**Background**

A technical college and its flying club teach how a launcher's engine bay could be recovered: after re-entry it flies home on small wings and propellers, and lands on a runway. They need a radio-controlled scale demonstrator, an unmanned aircraft that flies this last phase in front of students. The college workshop, which has plain machines and no room for wet laminating, will build and repair it.

**Goals**

- Fly within sight at 20 to 35 m/s for 0.1 hour.
- Carry 0.7 kg of test equipment.
- Offer 2,200 W of drive power at 22.2 V, the club's battery standard.
- Log flight data and send a forward view to the ground.
- Bear 4 g in manoeuvres, and main-wheel landings at 1.2 m/s of sink.
- Give access to batteries and electronics at the strip with the wings on.
- Cost at most €6,000 each in materials and bought parts, with at most €500 of tooling for the first pair.

**Constraints**

- Two aircraft a year.
- The scale fixes the body: round and blunt, 470 mm in diameter and 1,080 mm long. Nothing may be attached to its rear end, where the full-size engine sits.
- Ready to fly: at most 2.4 m wide, 2.1 m long and 0.7 m high, and 14 kg with its test equipment.
- Dismantled, each piece must fit a van space of 1.6 x 1.0 x 0.7 m.
- The club's flight controller has four M3 holes on a 30.5 mm square.
- Use outdoors on a hard strip, in dry weather and full sun, from 0 to 35 °C.
- If the radio link is lost, the motors must stop and the control surfaces must stay powered.
- It must be possible to make each drive safe from outside, with a sign that can be seen from a distance.

## Design

## What the brief turns into

Positions are x to the left tip, y aft from the nose and z up from the body's axis, in mm.

I aim at 10 kg. My tally by piece comes to 11.5 kg, so I take loads at 12.2 kg with the payload.

- Manoeuvre: 12.2 × 9.81 × 4 = 479 N, or 240 N a wing.
- Landing: ½ × 12.2 × 1.2² = 8.8 J.
- Slow flight: the wing outside the body has about 0.58 m². At 20 m/s it needs a lift coefficient of 120 N / (245 Pa × 0.58) = 0.84. That is a thin margin.

## Propellers and tail on a body with a forbidden rear

| Choice | Option | Verdict |
|---|---|---|
| Propellers, 400 mm | One behind the body | Needs the body's rear end |
| | Two ahead of the wing at x = 413 | Tips reach x = 213, inside the 235 mm body |
| | Two behind the wing, at y = 1,226 | **Chosen**: the body ends at 1,080 |
| Tail | Booms behind the motors | They would cross the propellers |
| | Upright fins at the wing tips | No help in pitch; lower tips hang 172 mm down |
| | Fins at the tips, leaning in 40° | **Chosen**: they work in pitch and yaw; tips hang about 132 mm down |

Standing 3.5° nose up, the aircraft keeps its propellers 114 mm off the ground. The tail skids touch after about 6° more, before the propellers do.

## Two shells and a flat-cut skeleton

Glass laminate would be lighter, but it needs moulds and the missing laminating room. Printing a 470 mm body means many joints. I form two 1.2 mm ABS halves over simple forms, which keeps tooling cheap, and glue them to laser-cut plywood.

The whole upper half is the lid. Two pegs hold its front and two captive M4 screws its rear. It slides back 14 mm, clears the pegs' 12 mm engagement, and lifts off.

## A straight joiner for a swept wing

A removable swept spar would need an angled joint inside the body. Instead a straight carbon tube, 25/21 × 1,000, crosses at y = 720. Lift on the outer wing acts about 357 mm from the root: 240 × 357 / 770 mm³ = 111 MPa.

Further out, a swept plywood web with 10 × 1 carbon caps takes over. Outboard of the joiner's end there is about 150 N at 277 mm along the sweep: 150 × 277 / 43 / 10 = 97 MPa in a cap. Two 3 mm plates tie the joiner's sleeve to this spar. A pin 110 mm behind the joiner stops each wing from turning, and one M6 bolt holds it on.

The outer panels are skinned in 0.8 mm birch plywood. Round the nose, where the sheet's middle would have a radius near 6.7 mm, its strain would be 0.4 / 6.7 = 6 %, far too much. So the nose is a routed spruce strip, and the skins start 12 mm behind the edge.

## One pair of ribs for leg and motor

Two 4 mm ribs, 50 mm apart at x = 413, carry the main leg and run aft to the motor's firewall. One load path serves both.

A bent wire leg would be simpler, but it would splay and toe the wheel. I use a sliding strut with 35 mm of travel. Its spring gives 7.6 N/mm, so two store 2 × 7.6 × (38² − 3²) / 2 = 10.9 J, above the 8.8 J needed while the wing still carries the weight. On the stop each gives 289 N, and the wire sees 886 MPa with the curvature factor. A polyurethane stop helps over the last 4.6 mm. There is no oil damper, so some bounce remains; drop tests must show whether the struts need one.

The nose leg steers 25° each way and has 8 mm of spring travel.

## Torque at each axis

Hinge moments are for full throw at 35 m/s (750 Pa), with an assumed coefficient of 0.2.

| Axis | Needed | Available |
|---|---|---|
| Elevon | 750 × 0.0216 m² × 0.074 m × 0.2 = 0.24 N m; 0.14 at the servo (arm 18, horn 30) | 2.2 N m peak, 0.73 continuous |
| Rudder | 750 × 0.0411 × 0.12 × 0.2 = 0.74 N m; 0.44 at the servo (arm 15, horn 25) | 1.1 N m peak, 0.37 continuous |
| Steering | 16 N × 12 mm trail = 0.19 N m; 0.15 at the servo | 2.3 N m peak; the servo saver yields at 1 N m |
| Propeller | 1.1 N m at 7,500 rpm | 52 A × 9.55 / 360 = 1.4 N m |

Full rudder at top speed is for moments only. The motors drive directly, and their own bearings carry the propellers.

## Materials and processes for two a year

| Pieces | Material | Process | What it asks |
|---|---|---|---|
| Body shells, strakes | ABS | Vacuum forming | Halves that leave the form |
| Frames, ribs, decks, webs | Birch plywood | Laser cutting | Flat pieces with tabs and laps |
| Panel skins | Birch plywood | Laser cutting, hot bending | Gentle curves |
| Leading edges | Spruce | Sawing, routing | One constant section |
| Fins, rudders, elevons, pods, cowls | ASA, for the sun | Filament printing | Thin walls, pitched inner ends |
| Leg sockets, tubes, sliders | Aluminium 6061 and 7075 | Turning, some milling | Round forms |
| Forks | Aluminium 5052-H32 | Laser cutting, bending | One bend |
| Nose stem | 42CrMo4 | Turning | Fillet at the collar |

Motors, propellers, servos, batteries, radios, carbon tubes, tyres and bearings are bought.

## Power, signals and making it safe

Each motor has its own 22.2 V, 5 Ah pack in the nose. A minute at 52 A and five at an estimated 20 A use 0.87 + 1.67 = 2.5 Ah. The long leads need capacitors just ahead of each speed controller.

A pin in the left flank holds each drive's switch open and carries a red streamer. Two separate 7.4 V packs feed servos and avionics, so the surfaces live on when the flight controller stops the motors. One connector at each wing root carries power and signals. The rudder's lead runs inside the tail boom. Hoses take ram and static pressure to the airspeed sensor.

## Building and reaching things

The skeleton is slotted together round the nose leg's bearing block and servo and glued into the lower shell; the nose leg follows from below. Each wing is built complete, slid onto the joiner, bolted from inside and plugged in. Avionics, the payload's plate, batteries and lid follow, and the propellers go on last.

With both drive packs out, the estimated balance moves to (11.5 × 693 − 1.52 × 186.5) / 9.98 = 770, behind 765, the point of the axis that stands over the main wheels in the nose-up stance, and the aircraft sits on its tail. Change one pack at a time.

## Against the brief

| Target | Verdict |
|---|---|
| 2.4 × 2.1 × 0.7 m | Met: about 2.16 × 1.85 × 0.60 |
| Body size, free rear end | Met: 470 × 1,080; the rear end has only the two key holes for the lid's screws |
| Van space | Met: a wing with its fin, propeller off, takes about 1.43 × 0.86 × 0.48; the body is 0.60 high |
| 14 kg | To be weighed; estimate 12.2 |
| 2,200 W at 22.2 V | Met: two motors of 1,100 W |
| 0.1 hour, 20 to 35 m/s | 35 m/s missed in level flight, the rest to be tested; thin at 20 m/s, where the trimmed wing's highest lift coefficient must be worked out: below 0.84 it needs more area. At 7,500 rpm the 250 mm pitch that the propellers still have in the model gives 0.25 × 125 = 31 m/s, so 35 m/s needs a shallow dive. Before release the propellers need a pitch above 35 / 125 = 0.28 m; how far above, the diameter that then keeps each motor within 52 A, and whether that drives the blunt body at 35 m/s, must be tested, and take-off thrust may fall |
| 0.7 kg payload | Not shown until the plywood's grain is set: the deck bears it at y = 640, but the flight controller stands there and its leads rise 52 mm above the deck. So a removable 3 mm plywood plate, 132 x 76, bridges them on four 60 mm posts, and two straps hold the equipment on it. A landing on the struts' stop asks more than 4 g: 0.7 × (2 × 289 / 12.2 + 9.81) = 40 N, and 40 × 120 / 4 / 114 mm³ = 10.5 MPa in the plate. Birch plywood this thin bears some 60 MPa along its face grain but only about 10 across, so the grain must run along x here and along y in the deck. The controller is reached only with the plate off |
| 4 g | To be tested; joiner and caps are calculated, glue joints are not and must be before release |
| 1.2 m/s landing | To be tested; the springs can store the energy |
| Logging, forward view | Fitted: 100 Hz logger and nose camera; to be tested |
| Access with the wings on | Met: the whole upper half lifts off; a speed controller also needs its propeller and cowl off, the flight controller the payload's plate |
| Controller's 30.5 mm pattern | Met: four posts on a 30.5 mm square, with 2.9 mm screws |
| Link loss | To be tested |
| Drives safe from outside | Not fully shown: each has a pin and a red 24 × 110 mm streamer, but from how far it is seen must be tried. A solid-state switch can fail closed, so each drive also needs a plug that breaks its lead from outside, which isn't in the model yet |
| Dry weather, sun, 0 to 35 °C | To be tested; the body and wing skins are painted |
| €6,000, €500 tooling | Not costed; formed shells, flat-cut plywood and bought electronics serve it, but a priced parts list is needed |
| Two a year, college workshop | Not shown; hours and machines for these sizes must be settled with the college |

Weak spots that stay open:

- A flat arrival on all three wheels can bring the nose fork near yield. Inspect it after hard landings. It needs thicker plate or more spring travel, sized before release.
- The forks' bend is tight: 8 mm inside radius in 6.35 mm plate. Look for cracks on the outside; if a trial bend shows any, the radius must grow.
- A tail boom is weakest at its key hole (about 127 mm³, yield about 276 MPa) and bends there at some 35 N m. That is about 60 N on a skid's end, so a firm tail strike can damage it. The pod hides the hole: after a strike, look for a cracked pod or a fin out of line before flying again. The boom needs a thicker wall, for a strike load still to be worked out.

design.py (build123d, millimetres) builds the pieces and their assembly, and ends with product, the parts list, where each made piece names the folder of its shop programs. Its other words: bodies: what moves as one, the first standing still; joins: how the copies of a body hold; joints: a tree, each at 0 in the pose drawn; stops: copies that meet at the end of a range; loops: pins that close a linkage; rolls: how it runs on the floor; springs: their two ends; cables: drawn only; order: each copy with the way it comes from, and how far; show: about six seconds of the product at work; along: threaded on before the wire is fixed; bends: pressed aside as the other moves; yearly: how many are made in a year; spec: the ratings, loads, sizes and flows of such a product; drives: what moves each axis; tools: tool points with their payload; balances: it walks, flies, swims or balances. Part 1 of 4:

FILE: design.py
"""2bis: radio-controlled scale demonstrator of a launcher's winged engine bay.

The aircraft's own frame: x toward the left wing tip, y aft from the nose, z up from the body's axis.
STANCE stands that frame on its wheels.
"""

import math
from functools import cache

from build123d import *


sin = lambda degrees: math.sin(math.radians(degrees))
cos = lambda degrees: math.cos(math.radians(degrees))
tan = lambda degrees: math.tan(math.radians(degrees))
LOW, HIGH, MID = Align.MIN, Align.MAX, Align.CENTER
UP, DOWN = (MID, MID, LOW), (MID, MID, HIGH)
CUT = Mode.SUBTRACT

# Stance, stock and fits
PITCH, AXIS_HEIGHT = 3.5, 381
PLY, THIN_PLY, GEAR_PLY, BOOM_PLY = 4, 3, 6, 9
GLUE, PLAY = 0.15, 0.2  # bond line; play of tabs, tubes and pins in plywood and prints
WALL = 0.9  # printed wall

# Body
BODY_R, BODY_LENGTH, NOSE_LENGTH, WAIST_Y, NOSE_FULLNESS = 235, 1080, 300, 620, 2.35
SHELL = 1.2
PITOT_Z, PITOT_D, CAMERA_Z, CAMERA_D, PORT_HOLE, PORT_FLANGE = -18, 28, -74, 32, 24, 1.5
ARMING_YS, ARMING_Z, ARMING_HOLE, PIN_PULL = (318, 378), -34, 12, 20
STREAMER, LANYARD = (24, 110, 1), (12, 72, 1.2)
STATIC_AT, STATIC_HOLE, TEE_AT = (965, -32), 6, (30, 906)  # static ports, where the flank has the free air's pressure

# Frames, decks and lid
NOSE_FRAME_Y, GEAR_FRAME_Y, MIDDLE_FRAME_Y, FRONT_WING_FRAME_Y, REAR_WING_FRAME_Y, TAIL_FRAME_Y = 112, 262, 470, 690, 800, 985
RING, ARCH, SILL, SILL_YS, MIDDLE_ARCH_Y = 20, 16, 14, (119, 450), 600
TRAY_Z, TRAY_W, DECK_Z, DECK_W, REAR_DECK_W = -158.5, 200, -46.5, 220, 110
TAB, TAB_X, REAR_TAB_X, RIB_TAB, RIB_TAB_Z = 30, 60, 30, 10, -1
LID_SLIDE, LID_PEG, LID_SCREW, LID_KEY_HOLE = 14, (147, 13), (25, 18), 10
GUIDE_ROOM, GUIDE_WAY, GUIDE_MOUTH, GUIDE_FLANGE, GUIDE_D = (9.4, 14), 5.5, 8, (16, 2), 12
KEEL_X, KEEL_DEPTHS, KEEL_TABS = 20, (60, 16), (16, 8)
PEG_D, PEG_L, NOSE_HOLE, DECK_SLOT_Y = 6, 16, (158, -40), 492
BALLAST, BALLAST_PLATES, BALLAST_Z, BALLAST_BOLT_X = (170, 48, 3.04), 3, -128, 20

# Equipment: sizes as (x, y, z), places as (x, y)
DRIVE_PACK, DRIVE_PACK_AT, DRIVE_STRAP_YS = (50, 145, 50), (62, 186.5), (150, 225)
CONTROL_PACK, CONTROL_PACK_AT, STRAP = (17, 105, 34), (18, 395), (20, 1.5)
PACK_PLUG, PACK_PLUG_AT, SWITCH, SWITCH_AT = (21, 36, 10), (66, 312), (30, 65, 12), (66, 400)
SENSOR, SENSOR_AT = (22, 20, 10), (66, 349)
BOARD, BOARD_HOLES, BOARD_Y = (92, 64, 1.6), (84, 56), 540
PACK_SOCKET, WING_SOCKET, STEERING_SOCKET, AUTOPILOT_SOCKET, VIDEO_SOCKET = (22, -25), (39, 12), (8, -25), (0, 26), (-26, 26)  # on the power board
PIN_SOCKET = (17, 7)  # from each pack's socket
AUTOPILOT, AUTOPILOT_HOLES, AUTOPILOT_Y, CRADLE_H = (38, 38, 9), (30.5, 30.5), 640, 9
RECEIVER, RECEIVER_AT, LOGGER, LOGGER_AT = (25, 47, 15), (-78, 640), (35, 50, 12), (78, 640)
VIDEO, VIDEO_AT, AIRSPEED, AIRSPEED_AT = (22, 36, 8), (-80, 520), (20, 24, 10), (80, 520)
RADIO, RADIO_AT, GPS, GPS_AT = (28, 53, 11), (-28, 850), (50, 15), (0, 940)
PAYLOAD_PLATE, PAYLOAD_POSTS, PAYLOAD_POST_L, PAYLOAD_STRAPS = (132, 76), (120, 60), 60, (100, 32)  # over the autopilot and its leads; the straps' width inside, and their spacing

# Wing: a strake from the root to the kink, then a swept panel of one chord
ROOT_X, ROOT_LE, ROOT_CHORD, ROOT_THICK = 240, 416, 507, 74
KINK_X, KINK_LE, CHORD, THICK = 413, 625, 380, 46
TIP_X, SWEEP, REFLEX, EDGE = 897, 30, 0.085, 1.5
FAIRING_XS, ROOT_BLEND, EDGE_ROUNDED_X, SEAM, STRAKE_SEAM, TRIM = (150, 290), 4, 198, 0.3, 0.18, 0.1
SKIN, SKIN_CLOSES = 0.8, 0.98
STRAKE_TUBE = (16, 15, 240)  # carbon, behind the seam on the strake's leading edge
STRAKE_TUBE_AT = (252, 13.8, 0.4)  # where it starts, how far aft of the edge it lies, and how high
GUSSET_YS, GUSSET_R, GUSSET_TOE, GUSSET_TAB, GUSSET_PLAY = (1.05, 28), 6.8, 6, 10, 0.5  # the kink's gusset; its front and rear count from the leading edge
LEADING_W, REBATE_AT = 20, 12  # a panel's spruce leading edge, and where the skins begin on it, square to the edge
FLUTE_AT, FLUTE_R, FLUTE_FLARE, TONGUE_PLAY = (11, 1), 7, 20, 0.05  # the hollow in its back, which takes the ribs' tongues
JOINER_AT, JOINER, SLEEVE = (720, 2), (25, 21, 1000), (27, 25.2)
PIN_AT, PIN, PIN_REACH = (JOINER_AT[0] + 110, 1), (8, 110), 15
WING_BOLT_AT, PLUG_WINDOW_AT, PLUG_WINDOW = (600, 4), (766, 2), (44, 18)
PLUG_AT, PLUG_CUTOUT, PLUG_POSTS, PLUG_MATED, PLUG_EARS, PLUG_HOOD = (150, -36), (27, 11), 33.3, 7.4, 6.6, 39  # D-sub of shell size A, 6.4 between its flanges
STRAKE_RIB_X, BEARER_GAP, JOINER_RIB_X, WING_RIB_X, SHORT_RIB_XS, END_RIB_X = 320, 25, 498.2, 560, (630, 700), 825
SPAR_AT, SPAR_X, SPAR_LAP_Z, CAP, CAP_L, SPAR_PLATE_Y, SPAR_HOLE = 0.3, 430, 3, (10, 1), 525, 714, 22
CABLE_AT, CABLE_Z, CABLE_HOLE, STRAKE_HOLE, BEARER_HOLE = 0.35, 9, 12, (790, 2), (850, 2)

# Control surfaces and their links
ELEVON_X, ELEVON_SPAN, ELEVON_AT, HINGE_DEPTH, ELEVON_TILT = 740, 290, 0.77, 4, 8
ELEVON_HINGES, RUDDER_HINGES, HINGE = (45, 120), (50, 135), (19, 35, 1)
THROW, BEVEL, HINGE_GAP, END_GAP, COVE_DEPTH = 20, 22, 0.5, 1, 19
ELEVON_HORN, ELEVON_ARM, HORN, RUDDER_ARM, STEERING_ARM = 30, 18, 25, 15, 20
HORN_T, ROD, LINK_L, BALL_X = 2, 80, 20, 4.75
SERVO, SERVO_X, SERVO_Y, SERVO_LUGS = (30, 35.5), -20, -9.25, 44.5
ELEVON_SERVO_T, RUDDER_SERVO_T, ELEVON_SERVO_Z, RUDDER_SERVO_Z = 12, 10, -17, -2
COVER, COVER_T, SERVO_BAY = (32, 55), 1.2, (47, 57, 3.5)

# Nacelles and propellers
NACELLE_Z, NACELLE_R, NACELLE_NOSE_Y, NACELLE_FULL_Y, COWL_Y, COWL_END_Y, COWL_END_R = 8, 44, 826, 940, 1040, 1210, 39
INLET, INLETS = (30, 7), ((872, 24), (893, 14))  # each aimed from a place on the axis, leaning forward
NOTCH_Y, NOTCH_R, BEARER_H, BEARER_TAB = 890, 6.5, 44, 20
BEARER_WINDOW = (978, 11, 90, 20)  # a lightening slot: y, z, length, height
FIREWALL_Y, FIREWALL_T, COWL_SCREW_R, COWL_SEAT, SHELF_YS, SHELF_TAB_YS, SHELF_Z = 1152, 3, 34, 5, (840, 1135), (960, 1085), -8.5
AIR_HOLES, MOTOR_AIR_R, PHASE_R, FAIRING_WALL, FAIRING_RIM = (30, 60), 16.5, 22, 1.1, (2.4, 16, 10)
CAPACITORS, CAPACITORS_Y = (30, 26, 14), 1012
MOTOR_D, MOTOR_L, MOTOR_PCD, PROP_SEAT, CONTROLLER, CONTROLLER_Y = 50, 52, 30, 68, (32, 68, 14), 1075
PROP_D, PROP_PITCH, PROP_HUB, PROP_ANGLES = 400, 250, (26, 12), (25, 19)

# Tip pods and fins; rows of the tip are (x, leading edge, chord, thickness), those of a boom (y, radius)
BOOM_X, FIN_Y, FIN_CANT, POD_JOINT_Y = 960, 1400, 50, 1195  # the pod's two lengths fit the printer
TIP_ROWS = ((935, 921, 380, 48), (963, 936, 372, 45), (978, 960, 342, 30), (983, 996, 284, 10))
TIP_INSETS, POD_BREAK = (1.2, 1.2, 1.4, 2.6, 4), 0.5  # the wall at each row, and the chamfer at the seam
POD_ROWS = ((1060, 11), (1170, 20), (1290, 25.5), (FIN_Y, 24))
FAIRING_ROWS = ((0, 24), (70, 19.5), (150, 12.5), (235, 4.5))
FIN_ROWS = ((0, 4, 19), (160, 236, 12.5), (172, 268, 11.5))  # (span, leading edge, thickness)
FIN_HINGE_Y, RUDDER_CHORD, RUDDER_T = 322, 120, 11
BOOM_D, BOOM_WALL, BOOM_YS, BOOM_SCREW_Y, BOOM_SCREW_X, BOOM_KEY, BOOM_SLEEVE = 15.875, 0.9, (1086, 1505), 12, -15, (3, 26), (4, 3.1, 15.3)
BOOM_BEARER_ATS, BOOM_BEARER_HS, BOOM_BEARER_HEAD = (0.415, 0.63), (12, 20), (34, 26)  # shares of the chord; heights in the end rib and the tip rib
FIN_ROD, FIN_ROD_YS, FIN_WEB_YS, RUDDER_PIN, RUDDER_PIN_Y = (6, 160), (160, 285), (225, 285), (3, 80), 28
FIN_DUCT, FIN_DUCT_ROWS, PLUG_WAY = (9.5, 3.6), ((150, 6), (165, 6), (220, 3), (232, 3)), 13  # a servo's plug, 8 x 2.7, passes them; rows are (y, z)
BUMPER_D, BUMPER_AT = 22, (175, 280, -8)  # on the lower tip of the left fin
BUMPER_H, BUMPER_WEB = 30, (4, 8, 20)  # its cap's height over the skid; its web's thickness, and height at front and back
SKID, SKID_SEAT, SKID_DROOP = (6, 90), 36, 20

# Landing gear
WHEEL_D, TYRE_W, MAIN_Y, STEM_Y, TRAIL = 100, 28, 782, 243, 12
HUB_D, HUB_RIM, HUB_W, HUB_SEAT, HUB_HOLES = 44, 48, 26, 21, (6, 8, 30)  # holes: count, size, circle
BEARING, SPACER, CONE_D = (5, 16, 5), (8, 5.2, 12.5), 15  # 625-2RS
FORK_T, FORK_R, FORK_DROP, FORK_W, FORK_EYE_R = 6.35, 8, 66, 22, 8
FORK_X = 1.5 * SPACER[2] + BEARING[2]
SPIGOT, SPIGOT_FLATS, SPIGOT_L = 9, 7, 6
GEAR_PLATE, GEAR_PLATE_ZS, NUT_PLATE, LEG_PCD, LEG_HOLE = 48, (-11, 16), (32, 4.76), 31, 45
SOCKET_D, SOCKET_FLANGE, SOCKET_ZS, SOCKET_BORE = 20, (42, 4), (-100, 23), 12.7
TUBE_D, TUBE_BORE, TUBE_ZS, COLLAR, COLLAR_BORE, PRESS = 16, 12, (-75, -160), (20, 10, 4), 12.2, 0.04
SLIDER_D, SLIDER_TOP, STRUT_PIN_Z, STROKE, STRUT_SLOT = 11.9, -115, -137, (-3, 32), 3.2  # the stroke counts from where the aircraft's weight holds the strut
SLIDER_HOLLOW = (8, 70)
SPRING_D, SPRING_WIRE, SPRING_L, SPRING_FREE, SPRING_COILS = 11.5, 2.2, 136, 142, 39  # music wire, EN 10270-1 DH
BUMP_STOP, WIPER, WIPER_SEAT, KEY_PIN, KEY_Z, KEYWAY = (18, 20), (11.5, 1.5), (14.4, 2), (2, 4), -96, (2.05, 1)
STEM_D, STEM_COLLAR, STEM_FILLET, STEM_TIP, STEM_HOLE, STEM_FLATS, STEER, STEM_PLAY = 9.94, 13, 0.8, 5.94, 23, 4.6, 25, 0.25
NOSE_STROKE, NOSE_SPRING_D, NOSE_SPRING_WIRE, NOSE_SPRING_FREE, NOSE_SPRING_COILS = 8, 19, 2.8, 34, 4
BLOCK, BLOCK_SCREWS, BUSH, STOP_X = (32, 29, 36), (22, 26), (10, 12, 10, 20, 1.5), 12.5
TILLER_T, STEERING_SERVO, STEERING_HOLES, STEERING_FLANGE = 2.28, (35, 40, 20), (48, 10), (13, 2.5)

# Worked out from the sizes above
STANCE = Location((0, 0, AXIS_HEIGHT), (-PITCH, 0, 0))
axle_z = lambda y: (WHEEL_D / 2 - AXIS_HEIGHT + y * sin(PITCH)) / cos(PITCH)
MAIN_FORK_Z, NOSE_FORK_Z = (axle_z(y) + FORK_DROP + FORK_T for y in (MAIN_Y, STEM_Y + TRAIL))
TRAY_TOP, DECK_TOP = TRAY_Z + THIN_PLY / 2, DECK_Z + THIN_PLY / 2
TILLER_Z = TRAY_TOP - STEERING_FLANGE[0]
BLOCK_TOP = TILLER_Z - HORN_T / 2 - STEM_PLAY - BUSH[4]
STEM_SEAT_Z = BLOCK_TOP - BLOCK[2] - BUSH[4]
NOSE_SPRING_L = round(STEM_SEAT_Z - NOSE_FORK_Z, 2)
BLOCK_SCREW_ZS = [BLOCK_TOP - (BLOCK[2] + side * BLOCK_SCREWS[1]) / 2 for side in (-1, 1)]
FLANGE_Z = GEAR_PLATE_ZS[0] - GEAR_PLY / 2
INNER_BEARER_X, OUTER_BEARER_X = KINK_X - BEARER_GAP, KINK_X + BEARER_GAP
STRAKE_SWEEP = math.degrees(math.atan2(KINK_LE - ROOT_LE, KINK_X - ROOT_X))
FORMER_Y = COWL_Y - 2 * SEAM - PLY / 2
BOOM_KEY_Y = POD_JOINT_Y + (BOOM_KEY[0] + PLAY) / 2
SPRING_SEAT_Z = SLIDER_TOP + SPRING_L
FIN_SPAN = FIN_ROWS[-1][0]
reach = lambda servo_z, arm, horn: math.sqrt(ROD**2 - (horn + servo_z - arm) ** 2)  # from a servo's axis to the hinge that it works
ELEVON_REACH, RUDDER_REACH, STEERING_REACH = reach(ELEVON_SERVO_Z, ELEVON_ARM, ELEVON_HORN), reach(RUDDER_SERVO_Z, RUDDER_ARM, HORN), reach(0, STEERING_ARM, HORN)
chord_y = lambda x, share: KINK_LE + (x - KINK_X) * tan(SWEEP) + share * CHORD
behind_edge = lambda depth: math.sqrt(depth / cos(SWEEP) / (CHORD - EDGE))  # the section's u at that depth, square to a panel's leading edge
grid = lambda x, y: [(a * x / 2, b * y / 2) for a in (-1, 1) for b in (-1, 1)]
ring_of = lambda count, r, first=0: [(r * cos(first + 360 * k / count), r * sin(first + 360 * k / count)) for k in range(count)]


def axis(at, along, across=None):
    """A place with its z axis along a direction."""
    return Plane(at, x_dir=across, z_dir=along).location


def mirrored(part):
    """The right-hand piece to a left-hand one."""
    with BuildPart() as p:
        mirror(part, about=Plane.YZ)
    return p.part


# ---------------------------------------------------------------- The skin's shapes


def body_radius(y, inset=0):
    """The body's radius at y, inset under its skin."""
    if y < NOSE_LENGTH:
        return (BODY_R - inset) * (1 - ((NOSE_LENGTH - y) / (NOSE_LENGTH - inset)) ** NOSE_FULLNESS) ** (1 / NOSE_FULLNESS)
    return (BODY_R - inset) * math.sqrt(1 - (max(y - WAIST_Y, 0) / (BODY_LENGTH - WAIST_Y - inset)) ** 2)


def nose_y(r, inset=0):
    """Where the nose has the radius r."""
    return NOSE_LENGTH - (NOSE_LENGTH - inset) * (1 - (r / (BODY_R - inset)) ** NOSE_FULLNESS) ** (1 / NOSE_FULLNESS)


def nose_place(z):
    """A place on the nose's centre line, looking out of the skin."""
    return axis((0, nose_y(-z), z), (0, -2, nose_y(-z - 1) - nose_y(-z + 1)), (1, 0, 0))


def flank_place(y, z=ARMING_Z, hand=1):
    """A place on the left flank, or for hand -1 on the right one, looking out of the skin."""
    r = body_radius(y)
    x, taper = hand * math.sqrt(r**2 - z**2), body_radius(y - 0.5) - body_radius(y + 0.5)
    return axis((x, y, z), (x, r * taper, z), (-x * taper, r, -z * taper))


PIN_PLACES = [*(flank_place(y) for y in ARMING_YS), flank_place(ARMING_YS[0], hand=-1)]  # the drives' pins, and on the right the radio's
STATIC_PLACES = [flank_place(*STATIC_AT, hand) for hand in (1, -1)]
STEPS = [k / 16 for k in range(17)]


def foil_point(u, side, inset, le, chord, thick, sweep):
    """(y, z) on a reflexed four-digit section at u squared of its chord; side is 1 above and -1 below."""

    def outline(u):
        s = u * u
        half = 5 * thick * (0.2969 * u - 0.126 * s - 0.3516 * s**2 + 0.2843 * s**3 - 0.1036 * s**4) + EDGE * s
        return Vector(le + (chord - EDGE) * s, REFLEX * chord * s * (1 - s) * (0.85 - s) + side * half)

    run = (outline(u + 1e-5) - outline(u - 1e-5)).normalized()
    point = outline(u) + Vector(run.Y, -run.X) * side * inset * math.hypot(1, tan(sweep) * run.Y)
    return point.X, point.Y


@cache
def wing_point(x, u, side, inset):
    """(y, z) on the wing's skin at the span x."""
    y, z = foil_point(u, side, inset, KINK_LE, CHORD, THICK, 38)
    if x >= KINK_X:
        return y + (x - KINK_X) * tan(SWEEP), z
    y0, z0 = foil_point(u, side, inset, ROOT_LE, ROOT_CHORD, ROOT_THICK, 50)
    share = (KINK_X - x) / (KINK_X - ROOT_X)
    return y + share * (y0 - y), z + share * (z0 - z)


def wing_z(x, y, side, inset=0):
    """The height of the wing's skin over a point of its plan."""
    low, high = 0.0, 1.0
    for _ in range(18):
        u = (low + high) / 2
        low, high = (u, high) if wing_point(x, u, side, inset)[0] < y else (low, u)
    return wing_point(x, u, side, inset)[1]


def surface_edges(x, points, end_y):
    """One side of a section at x: a spline from the leading edge, and the chamfer of the trailing edge."""
    line = [Vector(x, y, z) for y, z in points]
    if abs(line[-1].Z) < SKIN / 2:  # inside the shell's wall, the two sides meet in a knife edge
        return [Edge.make_spline([*line[:-1], Vector(x, end_y, 0)], parameters=STEPS)]
    return [Edge.make_spline(line, parameters=STEPS), Edge.make_line(line[-1], (x, end_y, 0))]


def wing_edges(x, side, inset):
    return surface_edges(x, [wing_point(x, u, side, inset) for u in STEPS], wing_point(x, 1, side, 0)[0] + EDGE - inset)


def half_section(x, side, inset):
    edges = wing_edges(x, side, inset)
    return Face(Wire([*edges, Edge.make_line(edges[-1] @ 1, edges[0] @ 0)]))


def whole_section(x, inset):
    return Face(Wire(wing_edges(x, 1, inset) + wing_edges(x, -1, inset)))


def skin_section(x, side):
    outer, inner = wing_edges(x, side, 0), wing_edges(x, side, SKIN)
    return Face(Wire([*outer, Edge.make_line(outer[1] @ 1, inner[1] @ 1), *inner[::-1], Edge.make_line(inner[0] @ 0, outer[0] @ 0)]))


def panel_line(x, side, inset):
    """(y, z) points of a panel's skin: the section from the leading edge's rebate, then a straight run on which it closes with its mate."""
    start = behind_edge(REBATE_AT + GLUE)
    return [*(wing_point(x, start + share * (SKIN_CLOSES - start), side, inset) for share in STEPS), (chord_y(x, 1), side * (GLUE / 2 + SKIN - inset))]


def panel_section(x, side):
    outer, inner = ([Vector(x, y, z) for y, z in panel_line(x, side, inset)] for inset in (0, SKIN))
    curves = [Edge.make_spline(line[:-1], parameters=STEPS) for line in (outer, inner)]
    return Face(Wire([curves[0], *Wire.make_polygon([*outer[-2:], *inner[:-3:-1]], close=False).edges(), curves[1], Edge.make_line(inner[0], outer[0])]))


def hull(side, inset):
    """Half of the body with its two root fairings, untrimmed, as a solid; side is 1 above the seam and -1 below."""
    r = BODY_R - inset
    nose = [(x := r * sin(a) ** (2 / NOSE_FULLNESS), nose_y(x, inset)) for a in (1, 4, 9, 16, 24, 33, 42, 51, 60, 68, 75, 81, 86, 90)]
    tail = [(r * cos(a), WAIST_Y + (BODY_LENGTH - WAIST_Y - inset) * sin(a)) for a in range(0, 89, 8)]
    with BuildPart() as fairing:
        loft([half_section(x, side, inset) for x in FAIRING_XS], ruled=True)
    with BuildPart() as p:
        with BuildSketch():
            with BuildLine():
                Spline(*nose, tangents=((1, 0.02), (0, 1)))
                Line(nose[-1], tail[0])
                Spline(*tail, tangents=((0, 1), (-1, 0.07)))
                Polyline(tail[-1], (0, tail[-1][1]), (0, nose[0][1]), nose[0])
            make_face()
        body = revolve(axis=Axis((0, 0, 0), (0, -side, 0)), revolution_arc=180)
        add([fairing.part, fairing.part.mirror(Plane.YZ)])
        at_root = lambda v: v.Y > NOSE_LENGTH and abs(v.X) > FAIRING_XS[0] and abs(v.Z) < ROOT_THICK and abs(math.hypot(v.X, v.Z) - body_radius(v.Y, inset)) < 0.2
        fillet([e for e in p.edges() if e.length > 5 and abs((e @ 0.5).Z) > 0.01 and all(at_root(e @ t) for t in (0, 0.5, 1))], ROOT_BLEND + inset)
        if inset:  # inside, the blend is cut off at the trailing edge, as it ends there outside
            with BuildPart(mode=Mode.PRIVATE) as behind:
                for x in FAIRING_XS:
                    with BuildSketch(Plane.YZ.offset(x)):
                        y = wing_point(x, 1, side, 0)[0] + EDGE - 1.2 * inset
                        Polygon(*((y + aft, side * z) for aft, z in ((1, -1), (40, -1), (40, 8), (-8, 8))[::side]), align=None)
                loft()
                add(Pos(-0.1, 0, 0) * body, mode=CUT)
            add([behind.part, behind.part.mirror(Plane.YZ)], mode=CUT)
    return p.part


def spindle(rows, inset=0):
    """A round body along y through rows of (y, radius)."""
    line = [(r - inset, y) for y, r in rows]
    with BuildPart() as p:
        with BuildSketch():
            with BuildLine():
                Spline(*line)
                Polyline(line[-1], (0, line[-1][1]), (0, line[0][1]), line[0])
            make_face()
        revolve(axis=Axis.Y)
    return p.part.rotate(Axis.Y, 60)


# Frames of the linkages: x along the hinge, y aft, the horn toward -z
HINGE_Z = round(wing_z(ELEVON_X, chord_y(ELEVON_X, ELEVON_AT), 1) - HINGE_DEPTH, 1)
ELEVON = Location((ELEVON_X, chord_y(ELEVON_X, ELEVON_AT), HINGE_Z), (0, 0, SWEEP))
FINS = [Location((hand * BOOM_X, FIN_Y, 0), (0, hand * FIN_CANT, 0)) for hand in (1, -1)]
STEERING = axis((0, STEM_Y, TILLER_Z), (1, 0, 0), (0, 0, -1))
SPAR = axis((SPAR_X, chord_y(SPAR_X, SPAR_AT), 0), (sin(SWEEP), -cos(SWEEP), 0), (cos(SWEEP), sin(SWEEP), 0))
SPAR_TOP, SPAR_BOTTOM = (side * round(min(side * wing_z(KINK_X, chord_y(KINK_X, SPAR_AT) + d, side, SKIN + GLUE) for d in (-6, 6)) - CAP[1], 2) for side in (1, -1))


# ---------------------------------------------------------------- Body


def shell(side):
    with BuildPart() as corner:  # the sheet rounds off over the root fairing's trailing edge
        for x in (EDGE_ROUNDED_X, FAIRING_XS[1]):
            y = wing_point(x, 1, side, 0)[0] + EDGE
            with BuildSketch(Plane.YZ.offset(x)):
                Polygon(*((y + aft, side * z) for aft, z in ((-0.25, -1), (2, -1), (2, 3), (-5.3, 3), (-0.25, 0.65))[::side]), align=None)
        loft()
    with BuildPart() as p:
        add(hull(side, 0))
        with Locations((0, BODY_LENGTH / 2, side * (BODY_R + TRIM))):
            Box(2 * (ROOT_X - SEAM), 2 * BODY_LENGTH, 2 * BODY_R, mode=Mode.INTERSECT)
        add(hull(side, SHELL), mode=CUT)
        add([corner.part, corner.part.mirror(Plane.YZ)], mode=CUT)
    return p.part


def lower_shell_holes():
    """(place, diameter) of each hole in the lower shell."""
    ports = [(nose_place(z), PORT_HOLE) for z in (PITOT_Z, CAMERA_Z)]
    flanks = [(place, ARMING_HOLE) for place in PIN_PLACES] + [(place, STATIC_HOLE) for place in STATIC_PLACES]
    return [*ports, *flanks, (axis((0, STEM_Y, -body_radius(STEM_Y)), (0, 0, -1)), STEM_HOLE)]


LID_KEY_Y = WAIST_Y + (BODY_LENGTH - WAIST_Y) * math.sqrt(1 - (math.hypot(*LID_SCREW) / BODY_R) ** 2)


def upper_shell_holes():
    """The mouths of the guides that lead the key to the lid's screws"""
    return [(axis((hand * LID_SCREW[0], LID_KEY_Y, LID_SCREW[1]), (0, 1, 0)), LID_KEY_HOLE) for hand in (1, -1)]


def make_lower_shell():
    with BuildPart() as p:
        add(shell(-1))
        for place, d in lower_shell_holes():
            with Locations(place):
                Cylinder(d / 2, 16, mode=CUT)
    return p.part


def make_upper_shell():
    with BuildPart() as p:
        add(shell(1))
        for place, d in upper_shell_holes():
            with Locations(place):
                Cylinder(d / 2, 16, mode=CUT)
    return p.part


# The frames, decks, sills and arches are birch plywood
def frame_radius(y, gap=GLUE):
    return min(body_radius(y + d, SHELL + gap) for d in (-PLY / 2, PLY / 2))


def half_ring(r, width, bars=(), keep=Keep.BOTTOM, cut_at=0):
    """Half a ring with bars across it, each from one height to another."""
    with BuildSketch() as s:
        Circle(r)
        Circle(r - width, mode=CUT)
        for z0, z1 in bars:
            with Locations((0, z0)):
                Rectangle(2 * r + 2, z1 - z0, align=(MID, LOW))
        Circle(r, mode=Mode.INTERSECT)
        split(bisect_by=Plane.XZ.offset(-cut_at), keep=Keep.TOP if keep == Keep.BOTTOM else Keep.BOTTOM)
    return s.sketch


def deck_slots(x, z):
    """Cuts the slots for a deck's two tabs from the sketch in hand."""
    with Locations((x, z), (-x, z)):
        Rectangle(TAB + PLAY, THIN_PLY + PLAY, mode=CUT)


def rib_stubs(inner_x):
    """Adds the two stubs that carry the body ribs to the sketch in hand."""
    for hand in (1, -1):
        with Locations((hand * (inner_x + ROOT_X - PLY) / 2, RIB_TAB_Z)):
            Rectangle(ROOT_X - PLY - inner_x, RIB_TAB + 8)
        with Locations((hand * (ROOT_X - PLY), RIB_TAB_Z)):
            Rectangle(2 * PLY - PLAY, RIB_TAB)


DECK_BAR, KEEL_TOP = (DECK_Z - 14, DECK_Z + 13), TRAY_Z - THIN_PLY / 2
KEEL_END_Z = KEEL_TOP - KEEL_DEPTHS[1] / 2


def make_nose_frame():
    r, stop_z, ear = frame_radius(NOSE_FRAME_Y), -100, 34
    with BuildPart() as p:
        with BuildSketch():
            add(half_ring(r, RING, [(-r - 1, 1)]))
            with Locations(*((hand * LID_PEG[0], 0) for hand in (1, -1))):
                RectangleRounded(ear, 2 * (LID_PEG[1] + 12), 8)
            RectangleRounded(2 * LID_PEG[0] - ear, -2 * stop_z, 30, mode=CUT)
            with Locations(*((hand * LID_PEG[0], LID_PEG[1]) for hand in (1, -1))):
                Circle((PEG_D + PLAY) / 2, mode=CUT)
            with Locations(*((hand * NOSE_HOLE[0], NOSE_HOLE[1]) for hand in (1, -1))):
                Circle(14, mode=CUT)
            with Locations((BALLAST_BOLT_X, BALLAST_Z), (-BALLAST_BOLT_X, BALLAST_Z)):
                Circle(5.5 / 2, mode=CUT)
            deck_slots(TAB_X, TRAY_Z)
        extrude(amount=PLY / 2, both=True)
    return p.part


def make_gear_frame():
    r = frame_radius(GEAR_FRAME_Y)
    with BuildPart() as p:
        with BuildSketch():
            add(half_ring(r, RING, [(-r - 1, TRAY_Z - THIN_PLY / 2)], cut_at=-THIN_PLY))
            with Locations((0, TRAY_Z - THIN_PLY / 2)):
                Rectangle(TAB, 2 * THIN_PLY)
            with Locations((70, -187), (-70, -187)):
                SlotOverall(56, 24, mode=CUT)
            with Locations((0, BLOCK_TOP - BLOCK[2] / 2)):
                with Locations(*grid(*BLOCK_SCREWS)):
                    Circle(4.5 / 2, mode=CUT)
                with Locations(*grid(2 * KEEL_X, BLOCK_SCREWS[1])):
                    Rectangle(THIN_PLY + PLAY, KEEL_TABS[0] + PLAY, mode=CUT)
        extrude(amount=PLY / 2, both=True)
    return p.part


def make_middle_frame():
    r = frame_radius(MIDDLE_FRAME_Y)
    with BuildPart() as p:
        with BuildSketch():
            add(half_ring(r, RING, [DECK_BAR, (TRAY_Z - 19, TRAY_Z + 9)]))
            rib_stubs(r - RING - 2)
            deck_slots(TAB_X, TRAY_Z)
            deck_slots(TAB_X, DECK_Z)
            with Locations((KEEL_X, KEEL_END_Z), (-KEEL_X, KEEL_END_Z)):
                Rectangle(THIN_PLY + PLAY, KEEL_TABS[1] + PLAY, mode=CUT)
        extrude(amount=PLY / 2, both=True)
    return p.part


def make_keel():
    """Two of these, drawn as (y, z), take the nose leg's bending from beside its screws to the middle frame."""
    y0, y1, (deep, shallow) = GEAR_FRAME_Y + PLY / 2, MIDDLE_FRAME_Y - PLY / 2, KEEL_DEPTHS
    with BuildPart() as p:
        with BuildSketch():
            Polygon((y0, KEEL_TOP - deep), (y0 + 20, KEEL_TOP - deep), (y1, KEEL_TOP - shallow), (y1, KEEL_TOP), (y0, KEEL_TOP), align=None)
            with Locations(*((y0, z) for z in BLOCK_SCREW_ZS)):
                Rectangle(2 * PLY - PLAY, KEEL_TABS[0])
            with Locations((y1, KEEL_END_Z)):
                Rectangle(2 * PLY - PLAY, KEEL_TABS[1])
            with Locations((CONTROL_PACK_AT[1], KEEL_TOP)):  # the way of a strap
                Rectangle(STRAP[0] + 4, 2 * STRAP[1] + 2, mode=CUT)
            rib_holes(((y0 + 38, KEEL_TOP - 28), 30), ((y0 + 78, KEEL_TOP - 23), 22))
        extrude(amount=THIN_PLY / 2, both=True)
    return p.part


def wing_frame(y, tab_x):
    with BuildSketch() as s:
        add(half_ring(frame_radius(y), RING, [(DECK_BAR[0], 1)]))
        rib_stubs(0)
        with Locations((0, -20)):
            SlotOverall(150, 26, mode=CUT)
        deck_slots(tab_x, DECK_Z)
    return s.sketch


def make_front_wing_frame():
    """Carries the two wings' sockets."""
    with BuildPart() as p:
        with BuildSketch():
            add(wing_frame(FRONT_WING_FRAME_Y, TAB_X))
            with Locations(*((hand * PLUG_AT[0], PLUG_AT[1]) for hand in (1, -1))):
                Rectangle(*PLUG_CUTOUT, mode=CUT)
                with Locations((PLUG_POSTS / 2, 0), (-PLUG_POSTS / 2, 0)):
                    Circle(3.2 / 2, mode=CUT)
                with Locations((45, 8), (-45, 8)):
                    Circle(18, mode=CUT)
        extrude(amount=PLY / 2, both=True)
    return p.part


def make_rear_wing_frame():
    with BuildPart() as p:
        with BuildSketch():
            add(wing_frame(REAR_WING_FRAME_Y, REAR_TAB_X))
            with Locations((138, -28), (-138, -28)):
                SlotOverall(100, 40, mode=CUT)
        extrude(amount=PLY / 2, both=True)
    return p.part


def make_tail_frame():
    with BuildPart() as p:
        with BuildSketch():
            add(half_ring(frame_radius(TAIL_FRAME_Y), RING, [DECK_BAR]))
            with Locations((0, DECK_Z)):
                RectangleRounded(2 * LID_SCREW[0] + 30, LID_SCREW[1] + 14 - DECK_Z, 10, align=(MID, LOW))
            with Locations((0, -12)):
                SlotOverall(52, 26, mode=CUT)
            with Locations(*((hand * LID_SCREW[0], LID_SCREW[1]) for hand in (1, -1))):
                Circle(4.5 / 2, mode=CUT)
            deck_slots(REAR_TAB_X, DECK_Z)
        extrude(amount=PLY / 2, both=True)
    return p.part


def deck_blank(y0, y1, width, tab_x):
    """Adds a deck between two frames, with a pair of tabs through each, to the sketch in hand."""
    with Locations((0, (y0 + y1) / 2)):
        Rectangle(width, y1 - y0 - PLY)
        with Locations((tab_x, 0), (-tab_x, 0)):
            Rectangle(TAB, y1 - y0 + PLY - PLAY)


def straps():
    """(pack's size, x, y) of each battery strap."""
    drive = [(DRIVE_PACK, hand * DRIVE_PACK_AT[0], y) for hand in (1, -1) for y in DRIVE_STRAP_YS]
    return drive + [(CONTROL_PACK, hand * CONTROL_PACK_AT[0], CONTROL_PACK_AT[1]) for hand in (1, -1)]


STEERING_SERVO_Y = STEM_Y - STEERING_REACH - 10


def make_battery_tray():
    with BuildPart() as p:
        with BuildSketch():
            deck_blank(NOSE_FRAME_Y, MIDDLE_FRAME_Y, TRAY_W, TAB_X)
            with Locations((0, GEAR_FRAME_Y)):
                Rectangle(TAB + PLAY, PLY + PLAY, mode=CUT)
            with Locations((0, STEERING_SERVO_Y)):
                Rectangle(STEERING_SERVO[2] + 0.6, STEERING_SERVO[1] + 0.6, mode=CUT)
                with Locations(*grid(*STEERING_HOLES[::-1])):
                    Circle(3.2 / 2, mode=CUT)
            with Locations((2 - STEERING_ARM, STEM_Y - STEERING_REACH)):  # the servo lifts out with its arm
                RectangleRounded(18, 12, 1, mode=CUT)
            with Locations((0, STEM_Y - 10)):  # the tiller rises into this
                RectangleRounded(58, 48, 3, mode=CUT)
            with Locations((0, 308)):  # the key's way to the nose block's screws
                RectangleRounded(2 * KEEL_X - 8, 68, 8, mode=CUT)
            with Locations((38, 325), (-38, 325)):
                SlotOverall(90, 18, rotation=90, mode=CUT)
            with Locations(*((x + side * (pack[0] + THIN_PLY) / 2, y) for pack, x, y in straps() for side in (1, -1))):
                Rectangle(THIN_PLY, STRAP[0] + 2, mode=CUT)
        extrude(amount=THIN_PLY / 2, both=True)
    return p.part


def make_deck():
    with BuildPart() as p:
        with BuildSketch():
            deck_blank(MIDDLE_FRAME_Y, FRONT_WING_FRAME_Y, DECK_W, TAB_X)
            with Locations((0, BOARD_Y)):
                RectangleRounded(68, 42, 8, mode=CUT)
            with Locations((80, 576), (-80, 576)):
                RectangleRounded(42, 62, 10, mode=CUT)
            with Locations((40, 630), (-40, 630)):
                RectangleRounded(28, 90, 10, mode=CUT)
            with Locations((0, DECK_SLOT_Y)):
                SlotOverall(100, 18, mode=CUT)
            with Locations(*PAYLOAD_FEET):
                Circle(3.4 / 2, mode=CUT)
        extrude(amount=THIN_PLY / 2, both=True)
    return p.part


def make_rear_deck():
    with BuildPart() as p:
        with BuildSketch():
            deck_blank(REAR_WING_FRAME_Y, TAIL_FRAME_Y, REAR_DECK_W, REAR_TAB_X)
            with Locations((22, 858)):
                RectangleRounded(42, 84, 10, mode=CUT)
        extrude(amount=THIN_PLY / 2, both=True)
    return p.part


def make_sill():
    ys = [SILL_YS[0] + (SILL_YS[1] - SILL_YS[0]) * k / 14 for k in range(15)]
    edge = [(body_radius(y, SHELL + GLUE) - 0.05, y) for y in ys]
    inner = [(x - SILL, y) for x, y in edge]
    with BuildPart() as p:
        with BuildSketch():
            with BuildLine():
                Spline(*edge)
                Spline(*inner)
                Line(edge[0], inner[0])
                Line(edge[-1], inner[-1])
            make_face()
        extrude(amount=THIN_PLY / 2, both=True)
    return p.part


def make_front_arch():
    r = frame_radius(NOSE_FRAME_Y + PLY)
    with BuildPart() as p:
        with BuildSketch():
            add(half_ring(r, ARCH, [(0, 2 * LID_PEG[1])], Keep.TOP, SEAM))
            Rectangle(2 * LID_PEG[0] - 30, 80, mode=CUT)
            with Locations(*((hand * LID_PEG[0], LID_PEG[1]) for hand in (1, -1))):
                Circle((PEG_D + 0.1) / 2, mode=CUT)
        extrude(amount=PLY / 2, both=True)
    return p.part


def make_middle_arch():
    with BuildPart() as p:
        with BuildSketch():
            add(half_ring(frame_radius(MIDDLE_ARCH_Y), ARCH, keep=Keep.TOP, cut_at=30))
        extrude(amount=PLY / 2, both=True)
    return p.part


def make_rear_arch():
    """Its rear edge bears on the sloping shell, and a fillet of glue fills the wedge ahead of it."""
    with BuildPart() as p:
        with BuildSketch():
            add(half_ring(frame_radius(TAIL_FRAME_Y + PLY, 0.04), ARCH, [(0, LID_SCREW[1] + 14)], Keep.TOP, SEAM))
            with Locations(*((hand * LID_SCREW[0], LID_SCREW[1]) for hand in (1, -1))):
                Circle(4.5 / 2, mode=CUT)
        extrude(amount=PLY / 2, both=True)
    return p.part


def make_ballast_plate():
    """Trims the centre of gravity"""
    with BuildPart() as p:
        with BuildSketch():
            RectangleRounded(*BALLAST[:2], 6)
            with Locations((BALLAST_BOLT_X, 0), (-BALLAST_BOLT_X, 0)):
                Circle(5.5 / 2, mode=CUT)
        extrude(amount=BALLAST[2] / 2, both=True)
    return p.part


def turned(*outline):
    """A round piece about z from its (radius, z) corners."""
    with BuildPart() as p:
        with BuildSketch(Plane.XZ):
            Polygon(*outline, align=None)
        revolve(axis=Axis.Z)
    return p.part


GUIDE_L, GUIDE_R = round(LID_KEY_Y - TAIL_FRAME_Y - 1.5 * PLY - 1.4, 1), (LID_KEY_HOLE - SEAM) / 2
GUIDE_OUTLINE = [(GUIDE_R, GUIDE_L), (GUIDE_R, GUIDE_ROOM[1] + 4), (GUIDE_D / 2, GUIDE_ROOM[1] + 2), (GUIDE_D / 2, GUIDE_FLANGE[1]), (GUIDE_FLANGE[0] / 2, GUIDE_FLANGE[1]), (GUIDE_FLANGE[0] / 2, 0)]


def make_screw_guide():
    """Stands on the rear arch: it keeps a lid screw captive, lets it back out of its nut, and leads the key to it"""
    room, way, mouth = GUIDE_ROOM[0] / 2, GUIDE_WAY / 2, GUIDE_MOUTH / 2
    return turned(*GUIDE_OUTLINE, (room, 0), (room, GUIDE_ROOM[1]), (way, GUIDE_ROOM[1] + (room - way) / tan(59)), (way, GUIDE_L - (mouth - way) / tan(30)), (mouth, GUIDE_L))


PORT_R = PORT_HOLE / 2 - 0.05
PITOT_OUTLINE = [(2, -18), (2, -8), (PORT_R - 0.5, -8), (PORT_R, -7.5), (PORT_R, 0), (PITOT_D / 2, 0), (PITOT_D / 2, PORT_FLANGE - 0.5), (PITOT_D / 2 - 0.5, PORT_FLANGE)]
PITOT_MOUTH, PITOT_BORE = (10, 4), 2
CAMERA_OUTLINE = [(PORT_R - 0.5, -12), (PORT_R, -11.5), (PORT_R, 0), (CAMERA_D / 2, 0), (CAMERA_D / 2, PORT_FLANGE - 0.5), (CAMERA_D / 2 - 0.5, PORT_FLANGE)]
WINDOW, LENS_D = (19, 2), 14


def make_pitot_port():
    """Takes ram pressure to a nipple, over which silicone hose of 3.5 bore is stretched."""
    with BuildPart() as p:
        add(turned((0, -18), *PITOT_OUTLINE, (0, PORT_FLANGE)))
        with Locations((0, 0, PORT_FLANGE)):
            CounterBoreHole(PITOT_BORE / 2, PITOT_MOUTH[0] / 2, PITOT_MOUTH[1])
    return p.part


def make_camera_port():
    """Holds the window and the barrel of an M12 lens."""
    with BuildPart() as p:
        add(turned((0, -12), *CAMERA_OUTLINE, (0, PORT_FLANGE)))
        with Locations((0, 0, PORT_FLANGE)):
            CounterBoreHole(LENS_D / 2, WINDOW[0] / 2, WINDOW[1] + 0.5)
    return p.part


def make_camera_window():
    with BuildPart() as p:
        Cylinder((WINDOW[0] - PLAY) / 2, WINDOW[1])
    return p.part


def make_streamer():
    """The "remove before flight" flag of a safety pin."""
    with BuildPart() as p:
        with BuildSketch():
            with Locations((0, 9)):
                RectangleRounded(*STREAMER[:2], 2, align=(MID, HIGH))
            Circle(2.5, mode=CUT)
        extrude(amount=STREAMER[2] / 2, both=True)
    return p.part


BOARD_POSTS = [(x, BOARD_Y + y) for x, y in grid(*BOARD_HOLES)]
AUTOPILOT_POSTS = [(x, AUTOPILOT_Y + y) for x, y in grid(*AUTOPILOT_HOLES)]
PAYLOAD_FEET, PAYLOAD_TOP = [(x, AUTOPILOT_Y + y) for x, y in grid(*PAYLOAD_POSTS)], DECK_TOP + PAYLOAD_POST_L + THIN_PLY


def make_payload_plate():
    """Bridges the autopilot on four posts, and carries the test equipment under two straps"""
    with BuildPart() as p:
        with BuildSketch():
            RectangleRounded(*PAYLOAD_PLATE, 6)
            with Locations(*grid(*PAYLOAD_POSTS)):
                Circle(3.4 / 2, mode=CUT)
            with Locations(*grid(PAYLOAD_STRAPS[0] + THIN_PLY, PAYLOAD_STRAPS[1])):
                Rectangle(THIN_PLY, STRAP[0] + 2, mode=CUT)
        extrude(amount=THIN_PLY / 2, both=True)
    return p.part


def make_avionics_cradle():
    """Carries the power board, and the autopilot on the 30.5 mm pattern"""
    with BuildPart() as p:
        with BuildSketch():
            with Locations((0, BOARD_Y)):
                RectangleRounded(BOARD[0] + 2, BOARD[1] + 2, 5)
                RectangleRounded(68, 42, 6, mode=CUT)
            with Locations((0, BOARD_Y + BOARD[1] / 2 - 4)):
                RectangleRounded(42, AUTOPILOT_Y + 25 - BOARD_Y - BOARD[1] / 2, 4, align=(MID, LOW))
            with Locations((0, AUTOPILOT_Y - 26)):
                SlotOverall(74, 18, rotation=90, mode=CUT)
        extrude(amount=1.6)
        with BuildSketch():  # ribs from post to post
            with Locations((0, BOARD_Y)):
                Rectangle(BOARD_HOLES[0] + 2.4, BOARD_HOLES[1] + 2.4)
                Rectangle(BOARD_HOLES[0] - 2.4, BOARD_HOLES[1] - 2.4, mode=CUT)
            with Locations(*((hand * AUTOPILOT_HOLES[0] / 2, BOARD_Y + BOARD_HOLES[1] / 2) for hand in (1, -1))):
                Rectangle(2.4, AUTOPILOT_Y - BOARD_Y + (AUTOPILOT_HOLES[1] - BOARD_HOLES[1]) / 2, align=(MID, LOW))
        extrude(amount=CRADLE_H - 2.4)
        with Locations(*BOARD_POSTS, *AUTOPILOT_POSTS):
            Cylinder(3.5, CRADLE_H, align=UP)
            Cylinder(2.4 / 2, CRADLE_H, align=UP, mode=CUT)
    return p.part


def make_power_board():
    """Joins the two control packs through switched ideal diodes, and feeds the servos and the avionics through a fuse for each branch"""
    with BuildPart() as p:
        with BuildSketch():
            Rectangle(*BOARD[:2])
            with Locations(*grid(*BOARD_HOLES)):
                Circle(3.2 / 2, mode=CUT)
        extrude(amount=BOARD[2])
    return p.part


# ---------------------------------------------------------------- Wing


PANEL_XS = (OUTER_BEARER_X + GLUE, TIP_X - GLUE)


def wing_skin(sections, side, seam=0):
    """One of the left wing's skins; strake and panel meet on the outer bearer's edge."""
    with BuildPart() as p:
        loft(sections, ruled=True)
        if seam:
            split(bisect_by=Plane.XY.offset(side * seam / 2), keep=Keep.TOP if side > 0 else Keep.BOTTOM)
        extrude(skin_openings(side), amount=60, both=True, mode=CUT)
    return p.part

@cache
def strake_skin(side):
    return wing_skin([skin_section(x, side) for x in (ROOT_X + SEAM, KINK_X, OUTER_BEARER_X - GLUE)], side, STRAKE_SEAM)


@cache
def panel_skin(side):
    return wing_skin([panel_section(x, side) for x in PANEL_XS], side)


def skin_openings(side):
    """What is cut out of the skins for bearers, elevon, leg and servo, seen from above"""
    hinge = Location((ELEVON.position.X, ELEVON.position.Y), SWEEP)
    with BuildSketch() as s:
        with Locations((KINK_X, NOTCH_Y)):
            RectangleRounded(2 * BEARER_GAP + PLY + 2, 150, NOTCH_R, align=(MID, LOW))
        with Locations(hinge * Pos(0, -HINGE_GAP)):
            RectangleRounded(ELEVON_SPAN + 2 * END_GAP, 90, 1.6, align=(MID, LOW))
        if side < 0:
            with Locations((KINK_X, MAIN_Y)):
                Circle(LEG_HOLE / 2)
            with Locations(hinge * Pos(SERVO_X - COVER[0] / 2 - 1, SERVO_Y - ELEVON_REACH)):
                RectangleRounded(*SERVO_BAY, align=(LOW, MID))
    return s.sketch


def make_left_upper_skin():
    return panel_skin(1)


def make_left_lower_skin():
    return panel_skin(-1)


def make_right_upper_skin():
    return mirrored(panel_skin(1))


def make_right_lower_skin():
    return mirrored(panel_skin(-1))


def make_left_upper_strake():
    return strake_skin(1)


def make_left_lower_strake():
    return strake_skin(-1)


def make_right_upper_strake():
    return mirrored(strake_skin(1))


def make_right_lower_strake():
    return mirrored(strake_skin(-1))


LEADING_L = (PANEL_XS[1] - PANEL_XS[0]) / cos(SWEEP)


def nose_section(depth, inset=0):
    """A panel's nose, cut square to its leading edge, back to that depth."""
    points = [wing_point(KINK_X, behind_edge(depth + 2) * abs(k) / 8, 1 if k > 0 else -1, inset) for k in range(8, -9, -1)]
    with BuildSketch() as s:
        with BuildLine():
            curve = Spline(*(((y - KINK_LE) * cos(SWEEP), z) for y, z in points))
            Line(curve @ 1, curve @ 0)
        make_face()
        Rectangle(2 * depth, THICK, mode=Mode.INTERSECT)
    return s.sketch


def flute(gap=0, sweep=0):
    """The hollow in a leading edge's back, less a gap all round, in a cut that is turned from square by the sweep."""
    (y, z), r, end = FLUTE_AT, FLUTE_R - gap, LEADING_W + 2
    tip = y - r / sin(FLUTE_FLARE)
    half = (end - tip) * tan(FLUTE_FLARE)
    with BuildSketch() as s:
        Polygon((tip / cos(sweep), z), (end / cos(sweep), z - half), (end / cos(sweep), z + half), align=None)
        fillet(s.vertices().sort_by(Axis.X)[0], r)
    return s.sketch


@cache
def make_left_leading_edge():
    """The panel's nose, too tight a curve for plywood: spruce with its grain along x, a rebate for each skin, and mitred ends"""
    with BuildPart() as p:
        with BuildSketch(Plane.YZ.offset(-LEADING_W)):
            add(nose_section(REBATE_AT))
            add(nose_section(LEADING_W, SKIN + GLUE))
            add(flute(), mode=CUT)
        extrude(amount=LEADING_L + 2 * LEADING_W)
        for x, keep in ((0, Keep.TOP), (LEADING_L, Keep.BOTTOM)):
            split(bisect_by=Plane((x, 0, 0), z_dir=(cos(SWEEP), -sin(SWEEP), 0)), keep=keep)
    return p.part


def make_right_leading_edge():
    return mirrored(make_left_leading_edge())


# The ribs, bearers and spar webs are birch plywood, the ribs drawn as (y, z)
def rib_blank(x, thick, end=None, skin=SKIN, slide=0):
    """The largest flat rib that fits under the skins at x, and under an upper skin that slides aft."""
    faces, inset = (x - thick / 2, x + thick / 2), skin + GLUE
    start = wing_point(faces[1], 0, 1, inset)[0] + slide + 1
    end = end or wing_point(faces[0], 0.97, 1, inset)[0]
    ys = [start + (end - start) * (k / 24 + 0.03) ** 2 / 1.03**2 for k in range(25)]
    top = [(y, min(wing_z(f, y - d, 1, inset) for f in faces for d in {0, slide})) for y in ys]
    bottom = [(y, max(wing_z(f, y, -1, inset) for f in faces)) for y in ys]
    with BuildSketch() as s:
        with BuildLine():
            Spline(*top)
            Spline(*bottom)
            Line(top[0], bottom[0])
            Line(top[-1], bottom[-1])
        make_face()
    return s.sketch


def rib_holes(*holes):
    """Cuts round holes, each ((y, z), diameter), from the sketch in hand."""
    for at, d in holes:
        with Locations(at):
            Circle(d / 2, mode=CUT)


def rib_windows(*windows):
    """Cuts lightening slots, each (y, z, length, height), from the sketch in hand."""
    for y, z, length, height in windows:
        with Locations((y, z)):
            SlotOverall(length, height, mode=CUT)


def skew(width, thick):
    """How wide a slot must be for a swept member of that width to cross a plate."""
    return width / cos(SWEEP) + thick * tan(SWEEP) + PLAY


def skew_hole(d, thick, sweep=SWEEP):
    """Cuts the hole for a tube that crosses a plate aslant from the sketch in hand."""
    with Locations(*((hand * thick * tan(sweep) / 2, 0) for hand in (1, -1))):
        Ellipse((d + PLAY) / 2 / cos(sweep), (d + PLAY) / 2, mode=CUT)
    Rectangle(thick * tan(sweep), d + PLAY, mode=CUT)


def nose_tube(x):
    """(y, z) of the tube behind the strake's leading edge at x."""
    return KINK_LE + (x - KINK_X) * tan(STRAKE_SWEEP) + STRAKE_TUBE_AT[1], STRAKE_TUBE_AT[2]


def nose_seat(x, thick):
    """Cuts a rib's nose back to a seat for that tube, in the sketch in hand."""
    with Locations(nose_tube(x)):
        Rectangle(60, 60, align=(HIGH, MID), mode=CUT)
        skew_hole(STRAKE_TUBE[0], thick, STRAKE_SWEEP)


def nose_tongue(x, thick):
    """Cuts a rib's nose back to two shoulders and a tongue for the panel's leading edge, in the sketch in hand."""
    tongue = flute(TONGUE_PLAY, SWEEP)
    with Locations((chord_y(x + thick / 2, 0), 0)):
        Rectangle(2 * (LEADING_W + TONGUE_PLAY) / cos(SWEEP), THICK, mode=CUT)
        add(tongue)


def boom_bearer_slots(x, thick, height):
    """Cuts the slots for the two boom bearers from the sketch in hand."""
    with Locations(*((chord_y(x, share), 0) for share in BOOM_BEARER_ATS)):
        Rectangle(skew(BOOM_PLY, thick), height + PLAY, mode=CUT)


def spar_lap(x, thick, caps=True):
    """Cuts a rib's half lap with the spar web, and the seats of the caps, from the sketch in hand."""
    y = chord_y(x, SPAR_AT)
    with Locations((y, SPAR_LAP_Z)):
        Rectangle(skew(THIN_PLY, thick), 40, align=(MID, HIGH), mode=CUT)
    if caps:
        with Locations((y, SPAR_TOP + 5), (y, SPAR_BOTTOM - 5)):
            Rectangle(skew(CAP[0], thick), 10, mode=CUT)


SLEEVE_HOLE, PIN_HOLE = (JOINER_AT, SLEEVE[0] + PLAY), (PIN_AT, PIN[0] + PLAY)
BODY_RIB_X, ROOT_RIB_X, TIP_RIB_X = ROOT_X - PLY / 2, ROOT_X + PLY / 2, TIP_X - PLY / 2
cable_hole = lambda x: ((chord_y(x, CABLE_AT), CABLE_Z), CABLE_HOLE)


def make_body_rib():
    with BuildPart() as p:
        with BuildSketch():
            add(rib_blank(BODY_RIB_X, PLY, skin=SHELL, slide=LID_SLIDE))
            rib_holes(SLEEVE_HOLE, PIN_HOLE, (WING_BOLT_AT, 6.6))
            rib_windows((530, 4, 92, 46), (649, 4, 58, 42))
            with Locations(PLUG_WINDOW_AT):
                RectangleRounded(*PLUG_WINDOW, 3, mode=CUT)
            with Locations(*((y, RIB_TAB_Z) for y in (MIDDLE_FRAME_Y, FRONT_WING_FRAME_Y, REAR_WING_FRAME_Y))):
                Rectangle(PLY + PLAY, RIB_TAB + PLAY, mode=CUT)
        extrude(amount=PLY / 2, both=True)
    return p.part


def make_root_rib():
    with BuildPart() as p:
        with BuildSketch():
            add(rib_blank(ROOT_RIB_X, PLY))
            rib_holes(SLEEVE_HOLE, PIN_HOLE, (WING_BOLT_AT, 6.6))
            rib_windows((516, 4, 128, 46), (657, 4, 74, 42))
            with Locations(PLUG_WINDOW_AT):
                RectangleRounded(*PLUG_WINDOW, 3, mode=CUT)
        extrude(amount=PLY / 2, both=True)
    return p.part


def make_strake_rib():
    with BuildPart() as p:
        with BuildSketch():
            add(rib_blank(STRAKE_RIB_X, THIN_PLY))
            nose_seat(STRAKE_RIB_X, THIN_PLY)
            rib_holes(SLEEVE_HOLE, PIN_HOLE)
            rib_windows((622, 4, 132, 34), (*STRAKE_HOLE, 50, 22))
        extrude(amount=THIN_PLY / 2, both=True)
    return p.part


def bearer(x):
    """A rib that carries the main leg and runs on aft to the firewall."""
    root, face = NOTCH_Y + NOTCH_R, FIREWALL_Y - FIREWALL_T
    top, bottom = (wing_z(x, root, side, SKIN + 1) for side in (1, -1))
    high, low = NACELLE_Z + BEARER_H / 2, NACELLE_Z - BEARER_H / 2
    with BuildSketch() as s:
        add(rib_blank(x, PLY, end=root + 2))
        (nose_seat if x < KINK_X else nose_tongue)(x, PLY)
        Polygon((root, bottom), (root + 25, low), (face, low), (face, high), (root + 40, high), (root, top), align=None)
        with Locations((face, NACELLE_Z)):
            Rectangle(2 * FIREWALL_T - PLAY, BEARER_TAB)
        with Locations((FORMER_Y - PLY / 2, high)):  # the former's stop
            Rectangle(8, 4, align=(HIGH, MID))
        rib_holes(SLEEVE_HOLE)
        rib_windows((*BEARER_HOLE, 36, 15), BEARER_WINDOW, (1092, NACELLE_Z + 6, 84, 16))
        with Locations(*((MAIN_Y, z) for z in GEAR_PLATE_ZS)):
            Rectangle(TAB + PLAY, GEAR_PLY + PLAY, mode=CUT)
        with Locations(*((y, SHELF_Z) for y in SHELF_TAB_YS)):
            Rectangle(TAB + PLAY, THIN_PLY + PLAY, mode=CUT)
    return s.sketch


def make_inner_bearer():
    with BuildPart() as p:
        with BuildSketch():
            add(bearer(INNER_BEARER_X))
            rib_windows((662, 3, 60, 22))
        extrude(amount=PLY / 2, both=True)
    return p.part


GUSSET_TAB_Y = chord_y(OUTER_BEARER_X, 0) + GUSSET_YS[1] - GUSSET_TAB / 2


def make_outer_bearer():
    with BuildPart() as p:
        with BuildSketch():
            add(bearer(OUTER_BEARER_X))
            spar_lap(OUTER_BEARER_X, PLY)
            with Locations((GUSSET_TAB_Y, 0)):
                Rectangle(GUSSET_TAB + GUSSET_PLAY, PLY + GUSSET_PLAY, mode=CUT)
        extrude(amount=PLY / 2, both=True)
    return p.part


def make_kink_gusset():
    """Lies flat behind the strake's seam, from the kink to the outer bearer, which takes its tab; x runs along its front, which is rounded to the inside of the nose"""
    face, tab_y = OUTER_BEARER_X - PLY / 2 - KINK_X, GUSSET_TAB_Y - KINK_LE - GUSSET_YS[0]
    rear = tab_y + GUSSET_TAB / 2
    with BuildPart() as p:
        with BuildSketch(Plane.XY.rotated((0, 0, -SWEEP))) as s:
            Polygon((0, 0), (face, face * tan(SWEEP)), (face, rear), (face - PLY, rear), (0, GUSSET_TOE), align=None)
            fillet(s.vertices().sort_by(Axis.X)[:3], 1)
            with Locations((face, tab_y)):
                RectangleRounded(2 * PLY - PLAY, GUSSET_TAB, 1)
        extrude(amount=PLY / 2, both=True)
        outboard = Vector(cos(SWEEP), -sin(SWEEP))
        for up in (Vector(0, 0, 1), Vector(0, 0, -1)):  # the tab's lead-in
            split(bisect_by=Plane(outboard * (face + PLY - 0.8) + up * PLY / 2, z_dir=outboard + up), keep=Keep.BOTTOM)
        with BuildSketch(Plane.YZ):
            SlotOverall(2 * rear, 2 * GUSSET_R, align=(LOW, MID))
        extrude(amount=2 * rear, both=True, mode=Mode.INTERSECT)
    return p.part


NOSE_WINDOW, REAR_WINDOW, TAIL_WINDOW, END_WINDOW = (0.17, 3, 60, 24), (0.53, 2.5, 90, 18), (0.73, 0.5, 50, 12), (0.52, 2.5, 52, 20)  # share of the chord, z, length, height
